**Six-wheeled bomb disposal robot**

**Who needs it**
- Police and army disposal teams who must inspect, move or disrupt a suspect device from a safe distance.
- They work in streets and buildings, and repair the robot in a unit workshop with ordinary tools.
- 40 robots a year.

**Size and mass**
- Passes a doorway with 800 mm clear.
- At most 1.65 m long over the wheels, and 1.35 m high with the arm folded for driving.
- At most 310 kg, ready to run.
- At least 110 mm ground clearance.

**Driving**
- At least 0.8 m/s on the flat, and up a 25° ramp.
- With one end wheel on a 120 mm kerb, the wheel opposite stays on the ground.

**Arm and gripper**
- Reaches at least 2.2 m from the vehicle's centre.
- Payload 30 kg, wanted out to 1.6 m in every direction on level ground.
- Takes objects up to 240 mm across, and can pick out a single wire.
- The arm and its load stay put when power fails.

**Interfaces**
- The gripper comes off an ISO 9409-1-50-4-M6 tool flange.
- Two electrical firing circuits for tools. No single command may fire one.
- Control by radio or by cable. The operator sees ahead, behind and along the gripper.
- A stop button on the vehicle.

**Supply and environment**
- 24 V on board, 4 hours at an average of 300 W.
- Outdoors in rain, −20 to +50 °C.

**Service**
- Wheels and batteries are changed with hand tools.

The designer's answer:

**Design decisions**

**1. Six wheels inside a doorway**
- Tyres of 410 mm stand 280 mm either side of the centreline. That makes 725 mm over the treads and leaves a hull 280 mm wide.
- Axles 525 mm apart leave 115 mm between tyres and give 1,460 mm over the wheels.
- Steered wheels lose. The hull's side is 140 mm from the middle of the tyre, and a tyre turned 25° reaches 193 × sin 25° + 77 × cos 25° = 151 mm inward. The robot therefore steers by skidding.
- Each wheel has a 63 N m gearmotor. A 25° ramp with payload needs 305 kg × 9.81 × sin 25° × 0.205 m / 6 = 43 N m. A skid turn at a friction of 0.8 takes up to 82 N m a wheel, above the rating but under the 120 N m peak; the motors' heat in repeated turns is still to be worked out.
- The hub runs in its own pair of 7206 bearings and stands clear of the gearhead's collar, so no thrust reaches the gearhead.

**2. End axles that roll, with friction**
- A rigid end axle would lift one wheel when the other climbs a kerb. Each end axle rolls ±15° instead, which allows 560 × sin 15° = 145 mm between its wheels.
- Free pivots would let the hull flop when the middle wheels lift. A disc spring clamps each pivot between two linings: 2 × 7.7 kN × 31 mm × friction of 0.25 to 0.4 gives 120 to 190 N m. A kerb lifts a wheel with an estimated 250 N m, so the axle still moves.

**3. Tipping decides the payload**
- Straight ahead, the robot with 30 kg tips at 305 × 9.81 × 0.525 m = 1,570 N m about its centre.
- To the side it is weaker. The hull rests on two pivots and two middle wheels, a diamond whose edge is only 247 mm from the centre. With the dampers I estimate 750 N m, still to be tested.
- A wider track would help, but uses up the room in the doorway. I keep the width and let the controller limit the arm's moment to two thirds: 1,000 N m ahead and 500 N m aside. That is 30 kg at 1.85 m and 1.3 m.

**4. An arm that folds back, then forward**
- The shoulder stands on the turret's axis, 505 mm up. The 645 mm lower arms fold backward and the 1,235 mm upper arm lies forward over them, so the folded robot is about 1.19 m high.
- With the shoulder fully forward and the upper arm level, reach is 468 + 1,235 + 848 = 2,551 mm.
- At that reach, 30 kg held 640 mm beyond the wrist and the arm's estimated weight need about 1,400 N m at the shoulder. A rotary drive would have to be about five times as strong as the wrist's. Two 15 kN screw jacks do it: their lever is 88.7 mm at its shortest, which gives 2,660 N m.
- The elbow jack also stands on the turret, not on the lower arm, which keeps its weight low. The price is that the elbow moves with the shoulder, and the controller must correct for it. Its shortest lever, 111 mm when folded, gives 1,670 N m against about 1,010.
- The jacks' 16 mm foot pins are bent hard: 7.5 kN × 19 mm gives about 360 MPa in each. They are quenched and tempered 420 stainless; soft 303 would yield.
- The turret's pinion and ring multiply 67 N m by five, for a rated 300 N m. Slewing 1,000 N m across a 15° slope takes 259 N m.

**5. Wrist and gripper**
- The wrist gearmotor and its pinion lie side by side in the boom, which is 92 mm wide inside. Gears of 20 and 60 teeth give 285 N m. The payload at 0.64 m takes 188 N m and the head about 65 N m.
- Roll gives 43 N m; 30 kg held 100 mm off the axis takes 29 N m.
- One screw pushes a nut with 5 kN and rocks both fingers on parallel links. Shut, this gives 2,500 N × 26.9 mm / 128 mm = 520 N a finger. The tips open to 275 mm.
- The fingers lean together by 1°, so narrow lands at the rod tips meet first and pinch a wire.
- The pan-tilt camera weighs about 1 kg at 115 mm, or 1.1 N m, against 3 N m.

**6. Titanium where it is welded**
- The welded frames of hull, turret and upper arm are grade 2 titanium, mostly sheet and plate. 6061-T6 would lose about half its strength beside each weld, and steel would weigh 1.7 times as much at the same thickness.
- The boom is a 100 × 121 mm box with 4 mm walls. About 700 N m at its root gives only 11 MPa, and would give 16 MPa across the hand and pan holes, or about 50 MPa at their edges; room for the wrist drive sets the section.
- The axle tubes can be welded aluminium: 1.5 kN × 0.28 m on a 120 mm box gives about 4 MPa.

**7. Stopping and firing**
- The stop line gates the motor bridges and brakes in hardware. Jacks, turret, wrist and roll have spring brakes; the jaw screw and the tilt worm lock themselves.
- Each firing output is isolated and shorted until armed. A shot needs an arming plug and commands from two controllers.

**8. Leads through the joints**
- The trunk crosses the turret in a slip ring, runs inside the left lower arm and loops at the elbow.
- The head's harness and its separate screened firing cable each take one turn round the wrist shaft. A small slip ring feeds the jaw motor.

**Making, at 40 a year**
- No part repays a die or a mould.
- Hull, turret and boom plates: laser-cut, folded where needed, TIG welded. Bearing seats are machined after welding.
- Lower arms, elbow cheeks, camera and gripper bodies: milled aluminium.
- Hubs, trunnions, pins and bronze bushes: turned.
- Gears: hobbed from quenched and tempered bar.
- Rims: spun halves with bolts of their own.
- Bought: gearmotors, jacks, slewing ring, bearings, tyres, batteries, slip rings, camera modules and radio.

**Assembly**
1. Weld and machine the hull, axles, turret and boom; press in the bushes.
2. Fit axles, dampers and wheel drives.
3. Fit the tray with its boards, then batteries and hull leads.
4. Lower the deck with its slewing ring, then fit turret, hoods and turret cover.
5. Pin on the lower arms and jacks. Build the upper arm and pass the elbow shaft through.
6. Add head, gripper and camera; plug in and close the lids.
7. Bolt on the wheels.

**Service**
- Four M12 screws free a wheel with its tyre inflated.
- A battery is tipped outward and comes up past the deck once its hood, leads and clamp are off. Seven screws hold the hood, and eight more hold the handles that stand on it. The turret's vent box hangs over the rear hood, which must rise 43 mm to clear the hull's sides and has 46 mm. With the arm folded, this hood is raised 45 mm, following its slope, and then comes straight out.

**Check against the brief**
- Width, length, folded height: met; 725, 1,460 and about 1,190 mm against 800, 1,650 and 1,350 mm.
- Mass: 275 kg estimated against 310 kg, to be weighed.
- Clearance: met, 129 mm under the axle ends against 110 mm.
- Speed: met; 42 rpm gives 0.90 m/s against 0.8 m/s.
- Ramp: torque met, 43 of 63 N m; grip and tipping to be tested.
- Kerb: met for travel, 145 mm against 120 mm; damper friction to be tested.
- Reach: met ahead, 2.55 m against 2.2 m. Not shown to the side: at full reach the empty arm takes about 1,400 − 690 = 710 N m, above the 500 N m allowed there. How far it may reach aside must be worked out and put to the buyer.
- 30 kg at 1.6 m: met ahead by estimate, 1.85 m. **Missed to the side**, 1.3 m, and already at 30° from straight ahead, 1.4 m. This is the price of the narrow track and rolling axles. Question to the buyer: may the robot turn to face a heavy load, or must it get folding outriggers?
- 30 kg at full reach: not allowed. Even ahead, standing braked on level ground, it would leave a margin of only about 1.1. The controller holds its 1,000 N m here too, which ends 30 kg at 1.85 m. At the very rod tips 30 kg takes about 315 N m at the wrist, above its rating but under its 400 N m peak.
- Grip: width met, 275 mm against 240 mm; picking out a wire to be tested. Holding 30 kg by friction alone needs a coefficient of 294 N / (2 × 520 N) = 0.28, to be tested on pads and rods. Full force at the very tips loads the links' pins hardest. With the jaws wide open, 1,120 N × 314 mm / 36 mm puts 9.8 kN on the guide links' pins and nearly 11 kN on the drive links'; 8 mm pins would see 800 to 900 MPa in bending. Shut on a wire, 520 N × 314 mm / 21 mm is still 7.8 kN, which would be about 650 MPa. A broken pin drops the device, so these pins are 12 mm: at the screw's 6 kN peak, 900 MPa × 6 / 5 × (8 / 12)³ = 320 MPa. Round them the links then see 13 kN / (2 × 4 × 22 mm²) = 74 MPa, and the plates about 130 MPa.
- Holding without power: every arm joint has a brake or a self-locking drive, but the brakes' torques are not specified. Each jack's must hold 15 kN × 5 mm / (2π × 20) = 0.6 N m at its motor; those of turret, wrist and roll must be worked out likewise before ordering.
- Tool flange: screws, dowel and 63 mm rim met. **Missed in the centre recess**, which is bored to 32.5 mm for the jaw motor where the standard has 31.5 mm, so tools must centre on the rim. Tools that need the recess get a sleeve with a 0.5 mm wall, bonded on their 31.5 mm spigot; a loose one would slip down the spindle. Two sleeves are supplied with each robot.
- Two firing circuits, radio and cable, views, stop button: fitted. That no single command fires a tool depends on the boards' circuits and software. The boards are drawn only as blanks, so these must first be designed, then tested.
- Four hours: 24 V × 55 Ah / 300 W = 4.4 h nominal. Lead batteries give less at this current and in the cold: about 80% at 12.5 A, or 3.5 h, so **missed**. Lithium iron phosphate ones must replace them, sized and tested for −20 °C, with ballast for the weight they save. They must not be charged in frost, so a brake resistor must take what the wheel motors give back downhill, up to 305 kg × 9.81 × sin 25° × 0.9 m/s = 1.1 kW.
- Rain and −20 to +50 °C: to be tested.
- Hand-tool service: met with the arm folded, though a battery change is slow. Neither battery needs the turret slewed, so flat ones come out too. If the robot goes flat with its turret slewed, the arm can hang over a battery; a charger must then power the turret first.

The lithium batteries, their ballast, the brake resistor, the boards' circuits and the two tool sleeves are not in the model that follows yet, nor are outriggers. I hold back its release until the batteries are settled, the boards are designed and the buyer has answered.

design.py (build123d, millimetres) builds the pieces and their assembly, and ends with product, the parts list, where each made piece names the folder of its shop programs. Its other words: bodies: what moves as one, the first standing still; joins: how the copies of a body hold; joints: a tree, each at 0 in the pose drawn; stops: copies that meet at the end of a range; loops: pins that close a linkage; couples: gears, screws, belts and cables; rolls: how it runs on the floor; order: each copy with the way it comes from, and how far; show: about six seconds of the product at work; along: threaded on before the wire is fixed; yearly: how many are made in a year; spec: the ratings, loads, sizes and flows of such a product; drives: what moves each axis; tools: tool points with their payload; harnesses: wires and cables with their ends, holds and runs, cut to length; tolerances: datums, sizes and fits that matter, by piece. Part 1 of 5:

FILE: design.py
"""Six-wheeled bomb disposal robot: hull, two rolling axles, turret, twin lower arms, upper arm, head, gripper and pan-tilt camera."""
import math
from collections import defaultdict
from contextlib import contextmanager

from build123d import *


X, Y, Z = Vector(1, 0, 0), Vector(0, 1, 0), Vector(0, 0, 1)
CUT = Mode.SUBTRACT
PITCH = {3: 0.5, 4: 0.7, 5: 0.8, 6: 1, 8: 1.25, 10: 1.5, 12: 1.75}
CLEAR = {3: 3.4, 4: 4.5, 5: 5.5, 6: 6.6, 8: 9, 10: 11, 12: 13}
CLINCH = {3: 4.2, 5: 6.4, 6: 8.7}  # holes for self-clinching nuts
RUNNING_FIT = 0.06
SLIDE_IN = 0.4  # at each side of a folded piece between two walls; its flanges spring out to their screws
BUSH_PRESS = {16: 0.04, 32: 0.07, 46: 0.08, 56: 0.09}  # interference, by the seat's diameter
BUSH_BORE = {12: 12.03, 25: 25.06, 40: 40.07, 50: 50.08}  # as turned; pressing closes each to the running fit on its shaft


def polar(radius, angle, x=0, y=0):
    return x + radius * math.cos(math.radians(angle)), y + radius * math.sin(math.radians(angle))


def circle(diameter, count, start=0, x=0, y=0):
    return [polar(diameter / 2, start + 360 * k / count, x, y) for k in range(count)]


def grid(xs, ys):
    return [(x, y) for x in xs for y in ys]


def both(*sizes):
    return [sign * size for size in sizes for sign in (-1, 1)]


# ---------------------------------------------------------------- sizes

LOWER_ANGLE, UPPER_ANGLE, HEAD_ANGLE, ROLL_ANGLE, LINK_ANGLE = 26.5, 7, -41, 6, 23.5

# Wheels and their drives; heights in a drive count outward from the face that it is screwed to
TYRE_R, AXLE_PITCH, HALF_TRACK, TREAD_BLOCKS = 205, 525, 280, 26
RIM_T, RIM_BEND, RIM_BORE = 3, 6, 40.4
RIM_FACE = [(RIM_BORE / 2, 0), (79, 0), (84, 25), (92, 32), (93, 42), (101, 49), (101.5, 64.5), (113, 65.5), (117.5, 69)]  # 8 inch bead seat
WHEEL_BOLTS, RIM_BOLTS, VALVE_AT, VALVE_ANGLE, VALVE_HOLE = circle(100, 4, 45), circle(100, 4), (82, 0, 15), 22.5, 11.5
DRIVE_SCREWS = circle(136, 6)
WHEEL_MOTOR_SCREWS, WHEEL_MOTOR_D, GEARHEAD_D, GEARHEAD_FACE, WHEEL_SOCKET = circle(91, 4, 45), 66, 80, 67, (26, 0, -116)
DRIVE_SPIGOT, MOTOR_SEAT, HUB_BEARING, HUB_BEARING_W, HUB_KEYWAY, HUB_PLUG = 110, 13, 78, 16, (5, 10.3), (24, 7)
WHEEL_COLLAR, HUB_GAP = 2, 1  # the hub stands clear of the output shaft's collar, so that no thrust reaches the gearhead
HUB_SHOULDER, HUB_END = HUB_BEARING + 2 * HUB_BEARING_W, 151

# Hull
HULL_Y, HULL_WALL, HULL_END, HULL_BOTTOM, NOSE_TOP, HULL_TOP = 140, 6, 445, 130, 345, 400
HULL_IN, END_T, FLOOR_Z = HULL_Y - HULL_WALL, 10, 136
FLANGE_Y = HULL_IN - SLIDE_IN
DECK_X, DECK_Y, DECK_R, DECK_T, RAIL_T = 232, 161, 194, 10, 12
DECK_TOP = HULL_TOP + DECK_T
HOOD_FACE, HOOD_TOP, HOOD_T = 342, {"front": 426, "rear": 453}, 3
HOOD = {end: [(206, DECK_TOP), (DECK_X, DECK_TOP), (250, top), (HOOD_FACE, top), (HOOD_FACE, NOSE_TOP), (HULL_END + 4, NOSE_TOP)] for end, top in HOOD_TOP.items()}
RAIL_Y, DECK_SCREW_X, HOOD_SCREW_X, HOOD_SCREW_Y, NOSE_SCREW_Y = 150, both(170, 205), 216, both(70, 120), (-55, 0, 55)
HATCH, HATCH_Z, HATCH_T, HATCH_SCREWS = (312, 96), 332, 3, grid(range(-148, 149, 74), both(40.5))  # behind the middle wheels
HATCH_WINDOWS = [(-140, -42, -33, 33), (-8, 140, -33, 33)]
HULL_CAMERA_Z = {end: top - 38 for end, top in HOOD_TOP.items()}
HANDLE_X, HANDLE_Y, HANDLE_SPAN, HANDLE_HEIGHT, HANDLE_BEND, HANDLE_D = 400, 105, 62, 54, 22, 14
HANDLE_FOOT, HANDLE_FOOT_T, HANDLE_SCREWS, GUSSET_CORNER = (86, 52), 6, grid(both(18), both(18)), (372, 76)
GUARD_KNEE, GUARD_Z, GUARD_SLOPE, GUARD_IN, GUARD_OUT = 140, 442, 42, 162, 345
STAY_AT, STAY_T, STAY_ENDS, STAY_SCREW_Y = 112, 12, both(8), (190, 305)
BATTERY, BATTERY_X, BATTERY_PLAY, PAD_T, PAD_GAP = (138, 229, 210), 244, 2.5, 4, 3.5  # cases differ by 2 each way
CLAMP_X, CLAMP_T, CLAMP_SCREW_Y, CLAMP_DRAW, CLAMP_LUG, CLAMP_LUG_X = 250, 5, 125, 8, (40, 16, 12), both(13)
CLAMP_Z, CLAMP_LUG_SCREWS = FLOOR_Z + BATTERY[2] + PAD_GAP, grid(CLAMP_LUG_X, [-CLAMP_DRAW - CLAMP_LUG[2] / 2])
SIDE_TIES = {"inner": (195, 302), "outer": (300, 290)}  # beside the batteries
LACING_X, LACING_Z, LACING_RISE, LACING_PITCH = (-164, -25, 164), 330, 17, 13
TRAY_Z, TRAY_SCREWS = 253, grid(both(110), [18])
HULL_BOARDS = [Pos(100, 72), Pos(-100, -72) * Rot(0, 0, 180), Pos(-100, 72), Pos(100, -72)]
TRAY_UNITS = {"Contactor": ((0, -98), grid(both(34), [0])), "Fuse block": ((0, 35), grid(both(28), both(69))), "Charge diode": ((135, 6), grid(both(20), [0]))}  # places and screws
ISOLATOR_AT, TETHER_AT = (-262, 410), (-315, 400)
CHARGE_AT, LOUVRES, LOUVRE_D = (310, 392), [(268, 398), (-295, 424), (-380, 305)], 40  # two outlets and an inlet
BOARD, BOARD_SCREWS, BOARD_Z, BOARD_T = (110, 90), grid(both(50), both(40)), 10, 1.6
HEAT_RIB, HEAT_RIB_Y = (92, 8), -4
DRIVER_SOCKETS = {"J1": (-29, 37), "J2": (29, 37), "J3": (-25, -20), "J4": (25, -20), "J5": (0, -35)}  # two trunks, two motors, supply
CONTROL_SOCKETS = {"J1": (-29, 35), "J2": (-29, -35), "J3": (0, -35), "J4": (29, -35), "J5": (-6, 38), "J6": (8, 38), "J7": (31, 38),
                   "J8": (2, 20), "J9": (15, 20), "J10": (29, 20), "J11": (46, 7)}  # supply, trunks, cameras, link, key, stop, lamps, contactor
AUXILIARY_SOCKETS = {"J1": (-29, 37), "J3": (-36, -20), "J4": (-12, -20), "J5": (12, -20), "J6": (36, -20)}  # trunk, roll, jaws, pan, tilt
FIRING_SOCKETS = {"J1": (-29, 37), "J2": (-14, -39), "J3": (34, -39), "J4": (36, 39)}  # trunk, head's posts, boom's posts, arming socket

# End axles
ROLL_Z, ROLL_RANGE, AXLE_TUBE, AXLE_WALL, AXLE_END_T = 225, 15, 120, 6, 10
AXLE_COVER_SCREWS = grid(both(10, 70), both(41)) + grid(both(114), [0])
AXLE_WINDOW, GASKET_T, GASKET_GAP = (204, 60), 1, 0.85
TRUNNION_SCREWS = grid(both(33), both(19))
PIVOT_FROM, PIVOT_LENGTH, PIVOT_D, STOP_Y, STOP_Z, STOP_D, STOP_LENGTH = 391, 59, 74, 90, 324, 20, 45
TRUNNION_L, TRUNNION_SHOULDER, TRUNNION_SLOT, TRUNNION_SLOT_R = 100, 77, 10, 18.5
TRUNNION_SLOT_ENDS = TRUNNION_SHOULDER - TRUNNION_SLOT / 2, TRUNNION_L + TRUNNION_SLOT + 2
AXLE_COLLAR, LINING_T, PRESSURE_T, DISC_SPRING, DISC_SPRING_H = 2.5, 2.5, 6, (46, 90, 2.5), 3.3  # the spring is 5.7 high when free

# Turret; heights on it count from the top of the table
TABLE_Z, TABLE_T, TABLE_R, SKIRT_R, SKIRT_H, SKIRT_T, SKIRT_ARC = 462, 10, 215, 205, 39, 4, 359.8
SKIRT_ROOM = 5  # from the welded skirt to the hoods and the mudguards
RING_OUTER_SCREWS, RING_INNER_SCREWS = circle(245, 12, 15), circle(180, 12)
RING_OUTER_SEAT, RING_INNER_SEAT, SEAT_DEPTH = (208, 264), (146, 215), 1.5
SLIP_RING_SCREWS, RING_CAP, RING_CAP_T, RING_CAP_SCREWS = circle(70, 3), 46, 8, grid(both(17.5), both(17.5))
SLEW_MODULE, SLEW_TEETH, SLEW_PINION, SLEW_FACE, SLEW_SHAFT, SLEW_KEYWAY, SLEW_ANGLE = 2.5, 110, 22, 24, 18, (6, 11.8), 203
SLEW_AT = polar(SLEW_MODULE * (SLEW_TEETH + SLEW_PINION) / 2, SLEW_ANGLE)
SLEW_MOTOR_SCREWS, SLEW_PILOT, SLEW_PINION_Z, SLEW_SET_SCREW = circle(65, 4, 75), 40, -44, 29.5
WALL_X, WALL_T, COVER_Y, COVER_H, COVER_T = -30, 4, 112, 110, 2
VENT_BOX_X, VENT_BOX_Y, VENT_BOX_FOOT, VENT_BOX_SCREWS, VENT_Z = -262, 30, 40, grid([-250], (52, 74, 96)), 70  # the rear hood comes out under the box
PILLARS, WALL_GAP = [(-200, 22), (-84, 99), (-84, -99)], 1.4
TABLE_TIES = {"right jack": (70, -100), "left jack": (70, 100), "elbow jack": (70, 62)}
WALL_BOARD_Z, TABLE_BOARD, WALL_TIE_Y = 57, Pos(-144, 36) * Rot(0, 0, 90), 5
GROMMET_D, WALL_GROMMETS = 40, {"Left": (82, 40), "Right": (-82, 40)}
WALL_WAYS = {"Left": {"turret trunk": (0, 9, 11.2), "elbow jack": (-8, -7, 8.6), "left jack": (8, -7, 8.6)}, "Right": {"arm trunk": (0, 9, 10), "right jack": (0, -9, 8.6)}}  # y, z and diameter

# Lower arms: x from the shoulder to the elbow, z toward the jacks
SHOULDER_Z, LOWER_ARM, PIN_D, CAP_D = 505, 645, 25, 60
JACK_FOOT, JACK_Y, JACK_PIN_D, HORN = (165, 30), 175, 16, (600, 102)
JACK_SHORT, JACK_LONG, JACK_MOTOR_Y = 450, 750, 54
CHEEK_T, CHEEK_SCREW, JACK_FOOT_W = 8, (69, 14), 58
FOOT_LUG_Y = (JACK_FOOT_W + 1 + CHEEK_T) / 2
OUTER_CHEEK_Y, INNER_CHEEK_Y = JACK_Y + FOOT_LUG_Y, JACK_Y - FOOT_LUG_Y
KEEPER_T, KEEPER_EDGE, KEEPER_SLOT, KEEPER_SCREWS, CAP_GAP = 5, 8.5, (-5.3, 0.2), grid(both(13), [-22]), 1
ARM_IN, ARM_T, ARM_PLATE_T = 150, 45, 5
ARM_SPUR = [(320, -24, 40), (450, -52, 40), (524, -52, 4), (510, -24, 9)]
ARM_SCREWS = grid([79 + 37.5 * k for k in range(14)], (-15, 47)) + grid((597, 627), [47])
ARM_CABLE_HOLES, ARM_TIES, ARM_DOWELS = [(130, 16), (430, 12)], {"shoulder": (75, 16), "elbow": (495, -5)}, [(35, 16), (622, 10)]

# Upper arm: x from the elbow to the wrist
UPPER_ARM, SHELL_T, BOX_REAR, BOX_FRONT, BOOM_ROOT = 1235, 4, -58, 285, 430
BOX_Y, BOOM_Y, BOX_TOP, BOOM_TOP, BOOM_BOTTOM, BOOM_NOSE_R = 120, 50, 120, 74, -47, 66
ELBOW_CHEEK_T, ELBOW_CHEEK_SCREWS = 20, [(72, 100), (170, 102), (264, 102), (264, 35), (264, -28), (170, -28), (72, -28)]
JACK_LUG, JACK_LUG_Y = (300, -70), 21
LID_T, LID_SCREWS = 3, grid((-40, 62, 164, 266), both(106))
LID_OUTLINE, LID_WINDOW = (-54, 280, 116), (-30, 260, 95)
STOP_BUTTON_AT, AERIAL_AT, VENTS = (74, 0), (-12, 32), [(-10, 80), (-5, -8)]
RADIO_AT, RADIO_SCREWS = (195, 0), grid(both(42), both(26))
KEY_SWITCH_AT, ARMING_AT = (-10, 66), (-30, 24)
BOX_INLET, INLET_D, INLET_WAYS, ELBOW_SPIGOT, CHIN, CHIN_ANGLE = (-30, 85), 32, [(0, 0, 10)], 30, 74, 20
BOX_WALL_X, OUTLET_Z, OUTLET_D, FIRING_CABLE, BOOM_DRAINS = 278, 30, 50, 3.4, grid([289], both(90))
OUTLET_WAYS = {"wrist": (-15, -5, 7), "head": (-6, 8, 9.2), "tilt": (0, -14, 5.3), "pan": (14, -8, 4.2), "camera": (12, 9, 5.3),
               "boom posts": (-17, 8, FIRING_CABLE), "head posts": (3, 18, FIRING_CABLE)}  # y, z and diameter
ARM_BOARDS = {"Arm board": Pos(82, -47), "Driver board": Pos(200, -47), "Auxiliary board": Pos(200, 47) * Rot(0, 0, 180), "Firing board": Pos(82, 47) * Rot(0, 0, 180)}
SPARE_PORTS, BOOM_TERMINALS_AT, BOOM_EARTH_AT = [(24, 0), (60, -20), (60, 20)], (122, 20), (90, 16)  # on the slope and on the right slant, from the box
HAND_HOLE_AT, HAND_HOLE, HAND_COVER, HAND_COVER_SCREWS = (633, 13), (170, 72), (198, 100), grid((-92, -31, 31, 92), both(43))
WEB_X, WEB_SCREW_Z, CABLE_RAIL_SCREWS, EYE_X = 766, (53, 13), grid((572, 694), [-22]), (860, 1005)
WEB_T, WEB_SHIM, FIRING_TIE_X, FIRING_TIE_Y = 12, 2, (565, 701), 20
ACCESSORY_SCREWS = [(480, -22), (480, 56), (828, 9)]
WRIST_MODULE, WRIST_TEETH, WRIST_PINION, WRIST_SHAFT_D = 2, 60, 20, 40
WRIST_FACE, WRIST_PINION_FACE, WRIST_MOTOR_SHAFT, WRIST_KEYWAY = 30, 32, 18, (6, 11.8)
WRIST_CENTRES = WRIST_MODULE * (WRIST_TEETH + WRIST_PINION) / 2
WRIST_MOTOR_ANGLE, WRIST_MOTOR_SCREWS = 177, [(-35, 40), (-35, 6), (24, 26), (24, -18)]
WRIST_MOTOR_AT = polar(WRIST_CENTRES, WRIST_MOTOR_ANGLE, UPPER_ARM)
WRIST_JOURNAL, CAP_SPIGOT, PINION_CAP_SCREWS = 30, 46, circle(58, 3, 180)
WRIST_WHEEL_Y, WRIST_PIN_Y = 42, 3
WRIST_SHAFT_SCREWS, WRIST_DOWELS = circle(24, 2, 0), circle(26, 2, 90)
GEAR_GUARD_SCREWS, RIDGE_T = grid((-160, -70), [28]), 10

# Head: x from the wrist along the roll axis
HEAD_Y, HEAD_CHEEK_T, NOSE_X, NOSE_T, BULKHEAD_X, BULKHEAD_T = 63, 5, 250, 12, 194, 10
HEAD_SLOPES, NOSE_Z = (12, 6), (-60, 51)
HEAD_COVERS = [Pos(NOSE_X - 1, 0, NOSE_Z[1]) * Rot(0, HEAD_SLOPES[0], 0), Pos(NOSE_X - 1, 0, NOSE_Z[0]) * Rot(180, HEAD_SLOPES[1], 0)]
HEAD_COVER_L, HEAD_COVER_SCREWS = 162, grid((-22, -142), [-17])
NOSE_SCREW_Z, BULKHEAD_SCREW_Z, NOSE_DOWELS = (-40, 30), (-8, 22), grid([NOSE_X + NOSE_T / 2], (-52, 42))
WRIST_CAMERA_X, BRACKET_SCREWS = -130, grid([-20], both(36))
POD_AT, POD_SCREWS, TERMINALS_AT, HEAD_EARTH_AT = (78, 96), grid((-62, -50), [0]), (160, -8), (128, -14)
HEAD_WALL_X, HEAD_WALL_T, HEAD_PILLARS, HEAD_GROMMET_AT = 92, 2, [(-46, -51), (14, 42)], (-20, 15)
HEAD_WAYS, HEAD_VENT_AT, LAMP_WAY = {"head": (0, 0, 9.2), "head posts": (13, 0, FIRING_CABLE)}, (30, -5), (60, 45, 2.4)  # y, z and diameter
HEAD_ROOM_Z, HEAD_FLANGE_Z, HEAD_SEAL_T, FOAM_GAP, FOAM_SQUEEZE = (-73, 80.5), (-51, 58), 3, 2.1, 0.9  # the covers' insides and their flanges' edges at the wall
HEAD_FLANGE, NOSE_SEAL, COVER_SET_BACK, CABLE_NOTCH, CABLE_NOTCH_X = 25, (5, 6), 3.3, (36, 16), -22
HEAD_PILLAR_L, ROLL_POSTS, POST_SPIGOT = BULKHEAD_X - HEAD_WALL_X - HEAD_WALL_T, [(32, 40), (-38, -38)], 8
ROLL_MODULE, ROLL_TEETH, ROLL_PINION, ROLL_MOTOR_ANGLE, ROLL_JOURNAL = 1.5, 51, 17, -45, 18
ROLL_FACE, ROLL_PINION_FACE, ROLL_SHAFT, ROLL_KEYWAY, SPINDLE_BORE = 15, 17, 10, (3, 6.4), 32.5
ROLL_KEY, ROLL_KEY_L, ROLL_KEY_X, ROLL_KEY_SEAT, ROLL_GEAR_KEYWAY = 6, 20, 238, 19, 25.3  # DIN 6885 A 6 x 6 x 20, tight in a P9 seat
ROLL_PINION_Z, ROLL_SET_SCREW = 24, 23
ROLL_MOTOR_AT = polar(ROLL_MODULE * (ROLL_TEETH + ROLL_PINION) / 2, ROLL_MOTOR_ANGLE)
ROLL_MOTOR_SCREWS, ROLL_HOUSING_SCREWS, CAPSULE_TANG = circle(34, 4, 45), circle(78, 4, 20), 10
SPINDLE_X, ROLL_GEAR_X, ROLL_GEAR_BORE, ROLL_BEARING_X, PALM_X = 210, 222, 45.08, (256, 305), 334

# Gripper
TOOL_SCREWS, TOOL_DOWEL, TOOL_RIM, PALM_RECESS = circle(50, 4, 45), (0, 25), 63, 3  # ISO 9409-1-50-4-M6, centred on its rim
JAW_MOTOR_SCREWS, JAW_MOTOR_L, JAW_ENCODER, JAW_SCREW_L, CUP_L, CUP_R, CUP_WINDOW = circle(26, 4), 97, (27.9, 7), 133, 32, 15.9, 14
PALM_T, LINK_T, LINK_GAP, FINGER_T, FINGER_PIN_D = 11, 22, 22.5, 5, 12
PALM_POST_Y = 34
PALM_DOWELS, PALM_SCREWS = grid([362], both(PALM_POST_Y)), grid([373], both(PALM_POST_Y))
DRIVE_PIVOT, GUIDE_OFFSET, LINK, CRANK, CRANK_ANGLE, CRANK_HEAD_R = (415, 50), (-27, 26), 130, 33, -116, 9
NUT_FRONT, NUT_BACK, LEAD_NUT_L, LEAD_NUT_THREAD, JAW_SCREW_WAY = 24, 18, 12, (16, 1, 10), 11  # the thread's size, pitch and length
GROOVE_X, GROOVE_W, GROOVE_DEPTH, TONGUE_PLAY = (371, 466), 10, 2.5, 0.1  # the jaw nut's guide in the palm plates
JAW_STOP_X, JAW_STOP_SCREWS = 471, grid([7], both(8))
ROD_D, ROD_Y, ROD_FROM, FINGER_L, ROD_TIP, ROD_SCREW_X = 28, -10, 45, 108, 314, (62, 92)
ROD_CLAMP_SCREWS, CLAMP_SCREW_X, GRIP_FLAT, GRIP_PAD_T = [(68, 12), (90, 12)], 79, 11, 3
TOE_IN, ROD_LAND = 1, 13  # the fingers lean together, so that their tips meet first and still pinch when the pins' play is taken up
FINGER_GUIDE = tuple(Vector(GUIDE_OFFSET).rotate(Axis.Z, TOE_IN))[:2]
LINK_SHUT = -math.degrees(math.asin((DRIVE_PIVOT[1] + Vector(ROD_TIP, ROD_Y - ROD_LAND).rotate(Axis.Z, -TOE_IN).Y) / LINK))

# Cameras and the pan-tilt head
CAMERA, CAMERA_SCREWS, LENS_AT, LAMPS, MODULE_SCREWS = (50, 100, 60), grid(both(43), both(23)), (0, -2), grid(both(30), [6]), grid(both(22), [-15])
BEZEL_D, BEZEL_H, WINDOW_D, WINDOW_T = 35, 5, 30, 2
CAMERA_SOCKET_D, CAMERA_SOCKET_X = 10, -2
PAN_X, PAN_BASE_H, PAN_SCREWS, PAN_MOTOR_SCREWS, PAN_SPINDLE_SCREWS = 630, 50, circle(80, 4, 45), circle(21, 4), circle(48, 4, 45)
TILT_FLOOR, TILT_BOX, TILT_Z, TILT_LID_SCREWS = 58, (84, 92, 74), 42, grid(both(36), both(40))
TILT_MOTOR_SCREWS, TILT_SHAFT_D, TILT_SHAFT_L, TILT_FLAT, PAN_KEYWAY, PAN_SHAFT_L = grid(both(16), [-18]), 11.96, 132, 5, (3, 5.4), 27
TILT_SET_SCREW_Y, YOKE_SET_SCREW_Y, TILT_COLLAR, TILT_SEAL_SEAT = 6, 60, 3.8, (14.5, 2)
YOKE, YOKE_SCREWS, SHELL_L, SHELL_FRONT, SUN_HOOD_SCREWS = 115, grid((-14, 6), [0]), 56, 18, grid([-10], both(16))


# ---------------------------------------------------------------- features

def about(x, y, radius):
    """A corner of an outline that is an arc about this centre."""
    return x, y, radius, "about"


def outline(plane, corners):
    """A closed sketch through corners: (x, y) sharp, (x, y, r) rounded, or about(x, y, r)."""
    if sum(a[0] * b[1] - a[1] * b[0] for a, b in zip(corners, corners[1:] + corners[:1])) < 0:
        corners = corners[::-1]
    rounds = [(Vector(c[0], c[1]), c[2] if len(c) == 4 else 0) for c in corners]
    pairs, normals = list(zip(rounds, rounds[1:] + rounds[:1])), []
    for (a, ra), (b, rb) in pairs:
        way, lean = (b - a).normalized(), (ra - rb) / (b - a).length
        normals.append(way * lean + Vector(way.Y, -way.X) * math.sqrt(1 - lean * lean))
    with BuildSketch(plane) as sketch:
        with BuildLine():
            for k, ((a, ra), (b, rb)) in enumerate(pairs):
                if ra:
                    start, end = (math.degrees(math.atan2(n.Y, n.X)) for n in (normals[k - 1], normals[k]))
                    CenterArc(a, ra, start, (end - start) % 360)
                Line(a + normals[k] * ra, b + normals[k] * rb)
        make_face()
        for corner in corners:
            if len(corner) == 3:
                fillet(sketch.vertices().sort_by_distance(corner[:2])[0], corner[2])
    return sketch.sketch


def oblong(x0, x1, y0, y1, radius=0):
    return [(x, y, radius) if radius else (x, y) for x, y in ((x0, y0), (x1, y0), (x1, y1), (x0, y1))]


def centred(width, height, radius=0, x=0, y=0):
    return oblong(x - width / 2, x + width / 2, y - height / 2, y + height / 2, radius)


def plan(z=0):
    return Plane.XY.offset(z)


def side(y=0):
    """Sketch plane in x and z, which extrudes toward -y."""
    return Plane.XZ.offset(-y)


def across(x=0):
    return Plane.YZ.offset(x)


def on_x(x, points):
    return [(x, y, z) for y, z in points]


def on_y(y, points):
    return [(x, y, z) for x, z in points]


def on_z(z, points):
    return [(x, y, z) for x, y in points]


def shifted(points, x, y):
    return [(p[0] + x, p[1] + y) for p in points]


def facing(point, out):
    """The place at point whose z looks along out."""
    out = Vector(out).normalized()
    first = Y if abs(out.X) > 0.9 else X
    return Plane(point, x_dir=first - out * first.dot(out), z_dir=out).location


def pad(plane, corners, thickness, mode=Mode.ADD):
    extrude(outline(plane, corners), amount=thickness, dir=plane.z_dir, mode=mode)


def turned(profile, mode=Mode.ADD):
    """Revolves (radius, z) corners about z."""
    revolve(outline(Plane.XZ, profile), Axis.Z, mode=mode)


def boss(points, out, diameter, height):
    with Locations(*[facing(p, out) for p in points]):
        Cylinder(diameter / 2, height, align=(Align.CENTER, Align.CENTER, Align.MIN))


def bore(points, out, diameter, depth):
    with Locations(*[facing(p, out) for p in points]):
        Cylinder(diameter / 2, depth, align=(Align.CENTER, Align.CENTER, Align.MAX), mode=CUT)


def drilled(points, out, diameter, depth):
    """Blind holes that end in the drill's point."""
    bore(points, out, diameter, depth)
    with Locations(*[facing(p, out) * Pos(0, 0, -depth) for p in points]):
        Cone(0, diameter / 2, 0.3 * diameter, align=(Align.CENTER, Align.CENTER, Align.MAX), mode=CUT)


def tapped(points, out, size, depth):
    """Blind threads, drilled two pitches deeper."""
    drilled(points, out, round(size - PITCH[size] + 0.01, 1), depth + 2 * PITCH[size])
    bore(points, out, size, depth)


def keyway(width, reach, z0, z1, mode=CUT):
    pad(plan(z0), oblong(0, reach, -width / 2, width / 2), z1 - z0, mode)


def keyseat(out, floor, width, z0, z1):
    """A slot with round ends along a shaft that stands on z."""
    with BuildSketch(Plane(out * floor + Z * (z0 + z1) / 2, x_dir=Z, z_dir=out)) as sketch:
        SlotOverall(z1 - z0, width)
    extrude(sketch.sketch, amount=width, mode=CUT)


def teeth(module, count, z0, z1, phase=0):
    """A spur gear with 20 degree flanks and 0.08 module of backlash; one tooth points along phase."""
    pitch_r = module * count / 2
    base, root, tip = pitch_r * math.cos(math.radians(20)), pitch_r - 1.25 * module, pitch_r + module

    def involute(r):
        angle = math.acos(min(base / r, 1))
        return math.degrees(math.tan(angle) - angle)

    def flank(r, k, hand):
        return polar(r, phase + 360 * k / count + hand * (90 / count - math.degrees(0.04 * module / pitch_r) + involute(pitch_r) - involute(r)))

    low = max(base, root)
    with BuildLine(plan(z0)) as tooth:
        for hand in (-1, 1):
            ThreePointArc(*[flank(r, 0, hand) for r in (low, (low + tip) / 2, tip)])
            if base > root:
                Line(flank(root, 0, hand), flank(base, 0, hand))
        ThreePointArc(flank(tip, 0, -1), flank(tip, 0, 0), flank(tip, 0, 1))
        Line(flank(root, 0, 1), flank(root, 1, -1))
    extrude(Face(Wire([edge.rotate(Axis.Z, 360 * k / count) for k in range(count) for edge in tooth.edges()])), amount=z1 - z0, dir=Z)


def knees(path, thickness, radius):
    """For each point of a sheet's face line, with the metal on its left: the turn, the face's radius and the set-back of the bend."""
    found = [(0, 0, 0)]
    for a, b, c in zip(path, path[1:], path[2:]):
        u, v = Vector(b) - Vector(a), Vector(c) - Vector(b)
        turn = math.atan2(u.cross(v).Z, u.dot(v))
        r = radius + thickness * (turn > 0)
        found.append((turn, r, r * math.tan(abs(turn) / 2)))
    return found + [(0, 0, 0)]


def wall_section(path, thickness, radius):
    """Corners of the section of a sheet that lies on the left of path."""
    near, far = [], []
    for k, (turn, r, _) in enumerate(knees(path, thickness, radius)):
        way = (Vector(path[max(k, 1)]) - Vector(path[max(k, 1) - 1])).normalized()
        other = Vector(path[k]) + way.rotate(Axis.Z, 90 + math.degrees(turn) / 2) * (thickness / math.cos(turn / 2))
        near.append((*path[k], r) if r else path[k])
        far.append((other.X, other.Y, 2 * radius + thickness - r) if r else (other.X, other.Y))
    return near + far[::-1]


def rolled(plane, centre, radius, thickness, start, arc, width):
    """A strip rolled to an inside radius."""
    with BuildSketch(plane) as sketch:
        with BuildLine():
            inner, outer = CenterArc(centre, radius, start, arc), CenterArc(centre, radius + thickness, start, arc)
            Line(inner @ 0, outer @ 0)
            Line(inner @ 1, outer @ 1)
        make_face()
    extrude(sketch.sketch, amount=width, dir=plane.z_dir)


def folded(plane, path, thickness, radius, spans, first=None, last=None):
    """Sheet folded along path, on its left. spans: its edges along the plane's normal, at each point. first, last: the corners of a shaped end."""
    bends, spans = knees(path, thickness, radius), spans if isinstance(spans, list) else [spans] * len(path)
    for k in range(len(path) - 1):
        a, b = Vector(path[k]), Vector(path[k + 1])
        way, length = (b - a).normalized(), (b - a).length
        start = first if first and k == 0 else [(bends[k][2], w) for w in spans[k][::-1]]
        end = [(c[0] + length, *c[1:]) for c in last] if last and k == len(path) - 2 else [(length - bends[k + 1][2], w) for w in spans[k + 1]]
        along = plane.x_dir * way.X + plane.y_dir * way.Y
        pad(Plane(plane.from_local_coords(a), x_dir=along, z_dir=along.cross(plane.z_dir)), start + end, -thickness)
        turn, r, back = bends[k + 1]
        if turn:
            inward = Vector(-way.Y, way.X) * math.copysign(1, turn)
            low, high = spans[k + 1]
            rolled(plane.offset(low), b - way * back + inward * r, radius, thickness, math.degrees(math.atan2(-inward.Y, -inward.X)), math.degrees(turn), high - low)


# ---------------------------------------------------------------- wheels and axles

VALVE_SEAT = Plane(Rot(0, 0, VALVE_ANGLE) * facing(VALVE_AT, (RIM_FACE[1][1] - RIM_FACE[2][1], 0, RIM_FACE[2][0] - RIM_FACE[1][0])))


def make_inner_rim():
    """Half of a split rim. The halves have bolts of their own, so that a wheel comes off its hub with the tyre inflated."""
    with BuildPart() as part:
        turned(wall_section(RIM_FACE, RIM_T, RIM_BEND))
        bore(on_z(RIM_T, WHEEL_BOLTS), Z, CLEAR[12], RIM_T)
        bore(on_z(RIM_T, RIM_BOLTS), Z, CLEAR[8], RIM_T)
    return part.part


def make_outer_rim():
    with BuildPart() as part:
        add(make_inner_rim())
        bore([VALVE_SEAT.offset(RIM_T + 1).origin], VALVE_SEAT.z_dir, VALVE_HOLE, RIM_T + 2)  # for a TR412 valve
    return part.part


def make_drive_flange():
    """Carries the gearhead, two 7206 bearings back to back with their DIN 472 circlip, and the lip seal."""
    clip, lip, seat, gearhead = HUB_SHOULDER, HUB_SHOULDER + 2.15, 61.98 / 2, GEARHEAD_D / 2 + 0.05
    with BuildPart() as part:
        turned([(51.5, -3), (DRIVE_SPIGOT / 2 - 0.5, -3), (DRIVE_SPIGOT / 2, -2.5), (DRIVE_SPIGOT / 2, 0), (74, 0), (75, 1), (75, 9), (74, 10), (56, 10), (56, 28), (44, 39),
                (44, 119), (43, 120), (31.5, 120), (seat, 119.5), (seat, lip), (32.5, lip), (32.5, clip), (seat, clip), (seat, HUB_BEARING), (28, HUB_BEARING),
                (28, HUB_BEARING - 6), (gearhead, HUB_BEARING - 6), (gearhead, MOTOR_SEAT + 0.5), (gearhead + 0.5, MOTOR_SEAT), (51.5, MOTOR_SEAT)])  # bores
        bore(on_z(10, DRIVE_SCREWS), Z, CLEAR[6], 10)
        tapped(on_z(MOTOR_SEAT, WHEEL_MOTOR_SCREWS), -Z, 5, 12)
    return part.part


def make_hub():
    """Its inner end is threaded M30 x 1.5 for a KM6 locknut, which clamps the matched bearings together; a cup plug shuts its outer end."""
    face, end, r, plug, floor = HALF_TRACK - HULL_Y - RIM_T, GEARHEAD_FACE + WHEEL_COLLAR + HUB_GAP, 30.01 / 2, HUB_PLUG[0] / 2, HUB_END - HUB_PLUG[1]
    with BuildPart() as part:
        turned([(8.5, end), (13.8, end), (15, end + 1), (15, HUB_BEARING - 0.5), (13.8, HUB_BEARING - 0.5), (13.8, HUB_BEARING + 2.5), (r, HUB_BEARING + 2.5), (r, HUB_SHOULDER),
                (19.5, HUB_SHOULDER), (20, HUB_SHOULDER + 1.5), (20, face - 14), (61, face - 14), (62, face - 13), (62, face - 1), (61, face), (20, face), (20, HUB_END - 2), (18, HUB_END),
                (plug + 0.5, HUB_END), (plug, HUB_END - 0.5), (plug, floor), (8, floor), (8, end + 0.5)])  # journal
        keyway(*HUB_KEYWAY, end, floor)
        bore(on_z(face, WHEEL_BOLTS), Z, 12, 14)
        bore(on_z(face, RIM_BOLTS), Z, 17, 14)  # room for the rim's nuts
    return part.part


def make_axle_tube():
    half, length = AXLE_TUBE / 2, 2 * (HULL_Y - AXLE_END_T)
    with BuildPart() as part:
        pad(side(length / 2), centred(AXLE_TUBE, AXLE_TUBE), length)
        pad(side(length / 2), centred(AXLE_TUBE - 2 * AXLE_WALL, AXLE_TUBE - 2 * AXLE_WALL), length, CUT)
        pad(across(half - AXLE_WALL), centred(*AXLE_WINDOW, 10), AXLE_WALL, CUT)
        bore(on_x(half, AXLE_COVER_SCREWS), X, 5, AXLE_WALL)
        bore([(-half, 0, 0)], -X, 50.1, AXLE_WALL)
        bore(on_x(-half, TRUNNION_SCREWS), -X, CLEAR[8], AXLE_WALL)
    return part.part


def make_axle_end():
    with BuildPart() as part:
        pad(plan(-AXLE_END_T), [about(0, 0, 76), (64, 84, 6), (24, 124, 12), (-24, 124, 12), (-64, 84, 6)], AXLE_END_T)
        bore([(0, 0, 0)], Z, WHEEL_MOTOR_D + 2, AXLE_END_T)
        bore([(0, 0, 0)], Z, DRIVE_SPIGOT + 0.3, 3.5)
        bore(on_z(0, DRIVE_SCREWS), Z, 6, AXLE_END_T)
    return part.part


def make_axle_cover():
    with BuildPart() as part:
        pad(plan(), centred(254, AXLE_TUBE, 4), 4)
        bore(on_z(4, AXLE_COVER_SCREWS), Z, CLEAR[5], 4)
    return part.part


def make_axle_gasket():
    with BuildPart() as part:
        pad(plan(), centred(250, AXLE_TUBE - 10, 4), GASKET_T)
        pad(plan(), centred(*AXLE_WINDOW, 10), GASKET_T, CUT)
        bore(on_z(GASKET_T, AXLE_COVER_SCREWS), Z, CLEAR[5], GASKET_T)
    return part.part


def make_trunnion():
    """Hollow, for the motor leads; its end is threaded M45 x 1.5 for the KM9 locknut that sets the damper, and slotted for the pressure plate's tabs."""
    end, shoulder = TRUNNION_L, TRUNNION_SHOULDER
    with BuildPart() as part:
        turned([(17, -4), (24.5, -4), (25, -3.5), (25, 0), (48.5, 0), (49, 0.5), (49, 9.5), (48.5, 10), (24.98, 10), (24.98, shoulder - 0.5), (24.5, shoulder), (21.3, shoulder),
                (21.3, shoulder + 4), (22.5, shoulder + 4), (22.5, end - 1.2), (21.3, end), (17, end), (15, end - 2), (15, -2)])
        bore(on_z(10, TRUNNION_SCREWS), Z, 8, 10)
        for out in (X, -X):
            keyseat(out, TRUNNION_SLOT_R, TRUNNION_SLOT, *TRUNNION_SLOT_ENDS)
    return part.part


def make_pressure_plate():
    """Turns with the trunnion and slides along it; the disc spring presses its lining on the inner bush's flange."""
    with BuildPart() as part:
        turned(oblong(22.65, DISC_SPRING[1] / 2 + 1, 0, PRESSURE_T))
        for hand in (-1, 1):
            pad(plan(), oblong(hand * (TRUNNION_SLOT_R + 0.3), hand * 25, *both(TRUNNION_SLOT / 2 - 0.15)), PRESSURE_T)
    return part.part


def bush(inside, outside, length, flange, collar):
    """z = 0 is the underside of the flange."""
    r, seat = BUSH_BORE[inside] / 2, (outside + BUSH_PRESS[outside]) / 2
    with BuildPart() as part:
        turned([(r + 0.4, -length), (seat - 0.5, -length), (seat, 1 - length), (seat, 0), (flange / 2, 0), (flange / 2, collar - 0.5), (flange / 2 - 0.5, collar),
                (r + 0.4, collar), (r, collar - 0.4), (r, 0.4 - length)])
    return part.part


def make_axle_bush():
    return bush(50, 56, 22, PIVOT_D, AXLE_COLLAR)


def make_stop_post():
    with BuildPart() as part:
        boss([(0, 0, -END_T)], Z, STOP_D, END_T + STOP_LENGTH)
    return part.part


# ---------------------------------------------------------------- hull

def guard_slope(end):
    """The underside of the right mudguard's front (1) or rear (-1) slope, where its stay lies."""
    return Pos(end * GUARD_KNEE, 0, GUARD_Z) * Rot(0, end * GUARD_SLOPE, 0) * Pos(end * STAY_AT, 0, 0)


def hull_side(with_switches):
    front, rear = ([(386, HULL_BOTTOM, 10), (HULL_END, 170), (HULL_END, NOSE_TOP), (*h[4], 6), (*h[3], 5), (*h[2], 5), h[1], (DECK_X, HULL_TOP)] for h in HOOD.values())
    stays = [(guard_slope(end) * Pos(x, 0, -STAY_T / 2)).position for end in (-1, 1) for x in STAY_ENDS]
    lugs = [p for x in both(CLAMP_X) for p in shifted(CLAMP_LUG_SCREWS, x, CLAMP_Z)]
    with BuildPart() as part:
        pad(side(), front + [(-c[0], *c[1:]) for c in rear[::-1]], HULL_WALL)
        bore([(0, 0, TYRE_R)], Y, DRIVE_SPIGOT + 0.4, HULL_WALL)
        bore(on_y(0, shifted(DRIVE_SCREWS, 0, TYRE_R)), Y, 6, HULL_WALL)
        bore(stays, Y, CLEAR[6], HULL_WALL)
        bore(on_y(0, lugs + shifted(TRAY_SCREWS, 0, TRAY_Z) + grid(LACING_X, [LACING_Z])), Y, CLEAR[5], HULL_WALL)
        for window in HATCH_WINDOWS:
            pad(side().shift_origin((0, 0, HATCH_Z)), oblong(*window, 10), HULL_WALL, CUT)
        bore(on_y(0, shifted(HATCH_SCREWS, 0, HATCH_Z)), Y, 5, HULL_WALL)
        if with_switches:
            bore(on_y(0, [ISOLATOR_AT]), Y, 22.3, HULL_WALL)
            bore(on_y(0, [TETHER_AT]), Y, 16.3, HULL_WALL)
        else:
            bore(on_y(0, [CHARGE_AT]), Y, 16.3, HULL_WALL)
            bore(on_y(0, LOUVRES), Y, LOUVRE_D, HULL_WALL)
    return part.part


def make_right_hull_side():
    return hull_side(True)


def make_left_hull_side():
    return hull_side(False)


def hatch_blank(thickness):
    """With a hole that clears the head of the middle lacing bar's screw."""
    pad(side(thickness / 2), centred(*HATCH, 6), thickness)
    bore(on_y(thickness / 2, HATCH_SCREWS), Y, CLEAR[5] + 0.3, thickness)
    bore([(LACING_X[1], thickness / 2, LACING_Z - HATCH_Z)], Y, 12, thickness)


def make_hatch():
    """Opens on the boards, the fuses and the contactor."""
    with BuildPart() as part:
        hatch_blank(HATCH_T)
    return part.part


def make_hatch_gasket():
    with BuildPart() as part:
        hatch_blank(GASKET_T)
        for window in HATCH_WINDOWS:
            pad(side(GASKET_T / 2), oblong(*window, 10), GASKET_T, CUT)
    return part.part


def make_hull_floor():
    end = HULL_END - END_T
    with BuildPart() as part:
        folded(side(), [(-end, 171), (-384, FLOOR_Z - 4), (384, FLOOR_Z - 4), (end, 171)], 4, 6, (-HULL_IN, HULL_IN))
    return part.part


def make_hull_end():
    with BuildPart() as part:
        pad(across(-END_T), oblong(-HULL_IN, HULL_IN, 170, NOSE_TOP), END_T)
        bore([(0, 0, ROLL_Z)], X, PIVOT_D + 0.3, END_T)
        bore(on_x(0, grid(both(STOP_Y), [STOP_Z])), X, STOP_D + 0.3, END_T)
        tapped(on_z(NOSE_TOP, grid([-END_T / 2], NOSE_SCREW_Y)), Z, 5, 11)
    return part.part


def make_pivot_housing():
    r = PIVOT_D / 2
    with BuildPart() as part:
        turned([(29, 0), (r - 1, 0), (r, 1), (r, PIVOT_LENGTH - 1), (r - 1, PIVOT_LENGTH), (29, PIVOT_LENGTH), (28, PIVOT_LENGTH - 1), (28, 1)])
    return part.part


def make_deck_rail():
    """Its upper weld is ground flush, so that the deck lies flat."""
    with BuildPart() as part:
        pad(plan(-RAIL_T), centred(440, 2 * (RAIL_Y - HULL_Y)), RAIL_T)
        bore(on_z(0, grid(DECK_SCREW_X, [0])), Z, 8, RAIL_T)
    return part.part


def make_battery_cradle():
    with BuildPart() as part:
        pad(plan(), centred(BATTERY[0] + 24, BATTERY[1] + 24, 8), 6)
        pad(plan(), centred(BATTERY[0] + 2 * BATTERY_PLAY, BATTERY[1] + 2 * BATTERY_PLAY, 3), 6, CUT)
    return part.part


def make_battery_clamp():
    """Two screws at 1.5 N m draw it down on a battery of any height, and leave it clear of its lugs."""
    with BuildPart() as part:
        pad(plan(), centred(48, 2 * HULL_IN - 2, 6), CLAMP_T)
        bore(on_z(0, grid([0], both(CLAMP_SCREW_Y))), -Z, CLEAR[6] + 0.4, CLAMP_T)
    return part.part


def make_clamp_lug():
    """On the hull's left side; z = 0 is the clamp's underside."""
    length, width, height = CLAMP_LUG
    with BuildPart() as part:
        pad(plan(-CLAMP_DRAW - height), oblong(-length / 2, length / 2, HULL_IN - width, HULL_IN, 2), height)
        bore([(0, CLAMP_SCREW_Y, -CLAMP_DRAW)], Z, 6, height)
        bore(on_y(HULL_IN, CLAMP_LUG_SCREWS), Y, 5, width)
    return part.part


def make_hull_gusset():
    """In a corner between side and end, welded from below; it takes a handle's screws."""
    x, y = GUSSET_CORNER[0] - HANDLE_X, GUSSET_CORNER[1] - HANDLE_Y
    end, wall = HULL_END - END_T - HANDLE_X, HULL_IN - HANDLE_Y
    with BuildPart() as part:
        pad(plan(-END_T / 2), [(x, y, 8), (end, y), (end, wall - 6), (end - 6, wall), (x, wall)], END_T)
        bore(on_z(END_T / 2, HANDLE_SCREWS), Z, 6, END_T)
    return part.part


def make_lacing_bar():
    """Across the hull; the leads are tied to it."""
    with BuildPart() as part:
        folded(across(), [(FLANGE_Y, -9), (FLANGE_Y, LACING_RISE), (-FLANGE_Y, LACING_RISE), (-FLANGE_Y, -9)], 3, 4, (-9, 9))
        bore([(0, HULL_IN, 0)], Y, CLINCH[5], 2 * HULL_IN)
        with Locations((0, 0, LACING_RISE)), GridLocations(0, LACING_PITCH, 1, 18):
            Box(8, 4, 6, mode=CUT)
    return part.part


def board_holes(boards):
    return [(place * Pos(x, y)).position for place in boards for x, y in BOARD_SCREWS]


TRAY_UNIT_HOLES = [p for at, holes in TRAY_UNITS.values() for p in shifted(holes, *at)]


def make_tray():
    with BuildPart() as part:
        folded(across(), [(-FLANGE_Y, 28), (-FLANGE_Y, -3), (FLANGE_Y, -3), (FLANGE_Y, 28)], 3, 4, (-162, 162))
        bore(on_y(HULL_IN, TRAY_SCREWS), Y, CLINCH[5], 2 * HULL_IN)
        bore([(x, HULL_IN, z) for x, z in shifted(DRIVE_SCREWS, 0, TYRE_R - TRAY_Z) if z > 0], Y, CLEAR[8], 2 * HULL_IN)
        bore(board_holes(HULL_BOARDS), Z, CLINCH[3], 3)
        bore(on_z(0, TRAY_UNIT_HOLES), Z, CLINCH[5], 3)
        pad(plan(-3), centred(70, 44, 12, -85), 3, CUT)
    return part.part


def make_board_base():
    """Carries a board on four corner posts, and takes the heat of its bridges through a rib."""
    x, y = BOARD[0] / 2 + 1, BOARD[1] / 2 + 1
    with BuildPart() as part:
        pad(plan(), centred(2 * x, 2 * y, 6), 4)
        boss(on_z(0, BOARD_SCREWS), Z, 7.5, BOARD_Z)
        pad(plan(), centred(*HEAT_RIB, 3, 0, HEAT_RIB_Y), BOARD_Z - 1)
        bore(on_z(BOARD_Z, BOARD_SCREWS), Z, CLEAR[3], BOARD_Z)
    return part.part


def bare_board(supply=None, pegs=0):
    """supply: the place of a Mega-Fit socket, whose pegs stand this far to its sides."""
    with BuildPart() as part:
        pad(plan(), centred(*BOARD), BOARD_T)
        bore(on_z(BOARD_T, BOARD_SCREWS), Z, 3.2, BOARD_T)
        if supply:
            bore(on_z(BOARD_T, shifted(grid(both(pegs), [-3.175]), *supply)), Z, 3, BOARD_T)
    return part.part


def make_driver_board():
    return bare_board(DRIVER_SOCKETS["J5"], 8.02)


def make_arm_board():
    return bare_board()


def make_auxiliary_board():
    return bare_board()


def make_firing_board():
    return bare_board()


def make_control_board():
    return bare_board(CONTROL_SOCKETS["J1"], 13.72)


def make_deck():
    """Closes the turret's skirt from below. Its screws lie outside the table, so it lifts off with the whole arm on it."""
    with BuildPart() as part:
        pad(plan(), centred(2 * DECK_X - 2, 2 * DECK_Y, 5), DECK_T)
        boss([(0, 0, 0)], Z, 2 * DECK_R, DECK_T)
        bore(on_z(DECK_T, grid(both(HOOD_SCREW_X), HOOD_SCREW_Y)), Z, 5, DECK_T)
        bore(on_z(DECK_T, grid(DECK_SCREW_X, both(RAIL_Y)) + RING_OUTER_SCREWS), Z, CLEAR[8], DECK_T)
        turned(oblong(*(d / 2 for d in RING_OUTER_SEAT), DECK_T - SEAT_DEPTH, DECK_T), CUT)  # seats and centres the slewing ring
        bore([(0, 0, DECK_T)], Z, 56.5, DECK_T)
        bore(on_z(DECK_T, SLIP_RING_SCREWS), Z, 5, DECK_T)
    return part.part

def hood(end):
    """Covers a battery, and comes off past the turret."""
    with BuildPart() as part:
        folded(side(), HOOD[end], HOOD_T, 4, (-HULL_Y, HULL_Y))
        bore([(0, 0, DECK_TOP + HOOD_T)], Z, 2 * (SKIRT_R + SKIRT_ROOM), HOOD_T)
        bore(on_z(DECK_TOP + HOOD_T, grid([HOOD_SCREW_X], HOOD_SCREW_Y)), Z, CLEAR[6], HOOD_T)
        bore(on_z(NOSE_TOP + HOOD_T, grid([HULL_END - END_T / 2], NOSE_SCREW_Y)), Z, CLEAR[6], HOOD_T)
        for y in both(HANDLE_Y):
            bore(on_z(NOSE_TOP + HOOD_T, shifted(HANDLE_SCREWS, HANDLE_X, y)), Z, CLEAR[8], HOOD_T)
        bore(on_x(HOOD_FACE, shifted(CAMERA_SCREWS, 0, HULL_CAMERA_Z[end])), -X, CLEAR[4], HOOD_T)
        bore([(HOOD_FACE, 0, HULL_CAMERA_Z[end])], -X, 22, HOOD_T)
    return part.part


def make_front_hood():
    return hood("front")


def make_rear_hood():
    return hood("rear")


def make_handle():
    x = HANDLE_SPAN / 2
    with BuildPart() as part:
        with BuildLine(Plane.XZ):
            FilletPolyline((-x, 0), (-x, HANDLE_HEIGHT), (x, HANDLE_HEIGHT), (x, 0), radius=HANDLE_BEND)
        with BuildSketch(Plane((-x, 0, 0))):
            Circle(HANDLE_D / 2)
        sweep()
    return part.part


def make_handle_foot():
    """Screwed through the hood into the hull's gusset."""
    with BuildPart() as part:
        pad(plan(), centred(*HANDLE_FOOT, 8), HANDLE_FOOT_T)
        bore(on_z(0, HANDLE_SCREWS), -Z, CLEAR[6], HANDLE_FOOT_T)
    return part.part


def make_mudguard():
    x, z = polar(140, -GUARD_SLOPE, GUARD_KNEE, GUARD_Z)
    tip = [(42, GUARD_IN), (42, 225, 10), (0, GUARD_OUT, 6)]
    with BuildPart() as part:
        folded(side(), [(-x, z), (-GUARD_KNEE, GUARD_Z), (GUARD_KNEE, GUARD_Z), (x, z)], 3, 4, (GUARD_IN, GUARD_OUT), first=[(-c[0], *c[1:]) for c in tip[::-1]], last=tip)
        bore([(0, 0, GUARD_Z + 3)], Z, 2 * (SKIRT_R + SKIRT_ROOM), 3)
        for end in (-1, 1):
            slope = Plane(guard_slope(end))
            bore([slope.from_local_coords((0, -y, 3)) for y in STAY_SCREW_Y], slope.z_dir, CLEAR[6], 3)
    return part.part


def make_mudguard_stay():
    with BuildPart() as part:
        pad(plan(-STAY_T), [(-16, -HULL_Y), (-11, -322, 6), (11, -322, 6), (16, -HULL_Y)], STAY_T)
        bore([(0, -y, 0) for y in STAY_SCREW_Y], Z, 5, STAY_T)
        tapped(on_y(-HULL_Y, grid(STAY_ENDS, [-STAY_T / 2])), Y, 6, 12)
    return part.part


# ---------------------------------------------------------------- turret

def make_table():
    """The slewing ring's seat and the gearmotor's pilot are cut in one set-up, after welding."""
    with BuildPart() as part:
        boss([(0, 0, -TABLE_T)], Z, 2 * TABLE_R, TABLE_T)
        pad(plan(-TABLE_T), centred(152, 2 * TABLE_R + 2, 4), TABLE_T)
        turned(oblong(*(d / 2 for d in RING_INNER_SEAT), -TABLE_T, SEAT_DEPTH - TABLE_T), CUT)
        bore(on_z(0, RING_INNER_SCREWS), Z, CLEAR[8], TABLE_T)
        pad(plan(-TABLE_T), centred(32, 32, 6), TABLE_T, CUT)  # drives the slip ring's rotor, with play
        bore(on_z(0, [SLEW_AT]), Z, SLEW_PILOT, TABLE_T)
        bore(on_z(0, shifted(SLEW_MOTOR_SCREWS, *SLEW_AT)), Z, CLEAR[6], TABLE_T)
        for size, holes in ((5, on_z(0, PILLARS)), (4, on_z(0, RING_CAP_SCREWS)), (3, board_holes([TABLE_BOARD]))):
            bore(holes, Z, size, TABLE_T)
    return part.part


def ring_cap_blank(thickness):
    pad(plan(), centred(RING_CAP, RING_CAP, 4), thickness)
    bore(on_z(0, RING_CAP_SCREWS), -Z, CLEAR[4], thickness)


def make_ring_cap():
    """Shuts the table over the slip ring, whose leads leave by a gland."""
    with BuildPart() as part:
        ring_cap_blank(RING_CAP_T)
        bore([(0, 0, 0)], -Z, 20, RING_CAP_T)
    return part.part


def make_ring_gasket():
    with BuildPart() as part:
        ring_cap_blank(GASKET_T)
        pad(plan(), centred(32, 32, 8), GASKET_T, CUT)
    return part.part


def make_skirt():
    """Guards the slewing gear; it leaves under 8 mm to the deck."""
    with BuildPart() as part:
        rolled(plan(), (0, 0), SKIRT_R - SKIRT_T, SKIRT_T, 0, SKIRT_ARC, SKIRT_H)
    return part.part


def turret_plate(corners, with_pivot=True):
    """Stands on the table; its origin is the shoulder."""
    with BuildPart() as part:
        pad(side(CHEEK_T / 2), corners, CHEEK_T)
        bore(on_y(CHEEK_T / 2, [JACK_FOOT]), Y, JACK_PIN_D, CHEEK_T)
        if with_pivot:
            bore([(0, CHEEK_T / 2, 0)], Y, PIN_D, CHEEK_T)
    return part.part


def make_outer_cheek():
    foot = TABLE_Z - SHOULDER_Z
    with BuildPart() as part:
        add(turret_plate([(-70, foot), (70, foot), about(*JACK_FOOT, 22), (120, 16, 15), (0, 62, 35), (-62, 24, 40)]))
        bore(on_y(CHEEK_T / 2, [CHEEK_SCREW]), Y, 6, CHEEK_T)
    return part.part


def make_inner_cheek():
    foot = TABLE_Z - SHOULDER_Z
    with BuildPart() as part:
        add(turret_plate([(-60, foot), (152, foot), about(*JACK_FOOT, 22), (133, 0, 8), (45, 0, 20), about(0, 0, 28)]))
        bore(on_y(CHEEK_T / 2, KEEPER_SCREWS), Y, 5, CHEEK_T)
    return part.part


def make_foot_lug():
    """Runs back over the slewing ring as a rib."""
    foot = TABLE_Z - SHOULDER_Z
    return turret_plate([(-20, foot), (195, foot), about(*JACK_FOOT, 22), (133, 0, 8), (80, 0, 30), (-20, foot + 12, 4)], with_pivot=False)


def wall_outline(grown, foot=0):
    y, top, r = COVER_Y - COVER_T - WALL_GAP + grown, COVER_H - WALL_GAP + grown, 3 - WALL_GAP + grown
    return [(-y, foot), (y, foot), (y, top, r), (-y, top, r)]


def make_turret_wall():
    with BuildPart() as part:
        pad(across(), wall_outline(0), WALL_T)
        bore(on_x(0, shifted(BOARD_SCREWS, 0, WALL_BOARD_Z)), -X, 3, WALL_T)
        bore(on_x(0, WALL_GROMMETS.values()), -X, GROMMET_D, WALL_T)
    return part.part


COVER_ARC = math.degrees(math.asin(COVER_Y / TABLE_R))
COVER_CORNER = -(TABLE_R - COVER_T) * math.cos(math.radians(COVER_ARC))


def make_cover_back():
    with BuildPart() as part:
        rolled(plan(), (0, 0), TABLE_R - COVER_T, COVER_T, 180 - COVER_ARC, 2 * COVER_ARC, COVER_H - GASKET_GAP)
        bore([(-TABLE_R, 0, VENT_Z)], -X, 6, 2 * COVER_T)  # breathes into the vent box
    return part.part


def make_turret_cover():
    y, front = COVER_Y - COVER_T, WALL_X + WALL_T
    with BuildPart() as part:
        with BuildSketch(plan(COVER_H)):
            Circle(TABLE_R)
            with Locations((COVER_CORNER, 0)):
                Rectangle(60, 2 * y - 14, align=(Align.MAX, Align.CENTER), mode=Mode.INTERSECT)
        extrude(amount=COVER_T)
        folded(across(), [(-y, GASKET_GAP), (-y, COVER_H), (y, COVER_H), (y, GASKET_GAP)], COVER_T, 3, (COVER_CORNER, front))
        bore(on_z(COVER_H, PILLARS), -Z, CLEAR[6], COVER_T)
    return part.part


def make_cover_gasket():
    with BuildPart() as part:
        for r, y, mode in ((TABLE_R, COVER_Y + 3, Mode.ADD), (TABLE_R - 4.5, COVER_Y - COVER_T - WALL_GAP, CUT)):
            with BuildSketch():
                Circle(r)
                with Locations((WALL_X + WALL_T, 0)):
                    Rectangle(TABLE_R, 2 * y, align=(Align.MAX, Align.CENTER), mode=Mode.INTERSECT)
            extrude(amount=GASKET_T, mode=mode)
    return part.part


def vent_side(hand):
    """Half of the box on the back of the turret's cover, which is open below; the halves are welded along their top."""
    y, top = VENT_BOX_Y - 3, COVER_H + COVER_T - 3
    with BuildPart() as part:
        folded(across(), [(0, top), (hand * y, top), (hand * y, VENT_BOX_FOOT)][::hand], 3, 4, (VENT_BOX_X + 4, -TABLE_R))
        pad(side(hand * VENT_BOX_Y), oblong(-TABLE_R, -math.sqrt(TABLE_R ** 2 - y ** 2), VENT_BOX_FOOT, top - 8), hand * 3)
        bore(on_y(hand * VENT_BOX_Y, VENT_BOX_SCREWS), Y * hand, CLINCH[5], 3)
    return part.part


def make_right_vent_side():
    return vent_side(-1)


def make_left_vent_side():
    return vent_side(1)


def make_vent_cover():
    y, front = VENT_BOX_Y + SLIDE_IN / 2, VENT_BOX_X + 20
    with BuildPart() as part:
        folded(plan(), [(front, -y), (VENT_BOX_X, -y), (VENT_BOX_X, y), (front, y)], COVER_T, 3, (VENT_BOX_FOOT, COVER_H + COVER_T))
        bore(on_y(y + COVER_T, VENT_BOX_SCREWS), Y, CLEAR[5], 2 * (y + COVER_T))
    return part.part


def pinion(module, count, width, hub, length, shaft, key):
    """Teeth from z = 0, a hub above them, and a keyed bore that slides on the gearmotor's shaft."""
    r = shaft / 2
    teeth(module, count, 0, width)
    turned([(0, width), (hub / 2, width), (hub / 2, length - 0.6), (hub / 2 - 0.6, length), (0, length)])
    turned([(0, 0), (r + 0.5, 0), (r, 0.5), (r, length - 0.5), (r + 0.5, length), (0, length)], CUT)
    keyway(*key, 0, length)
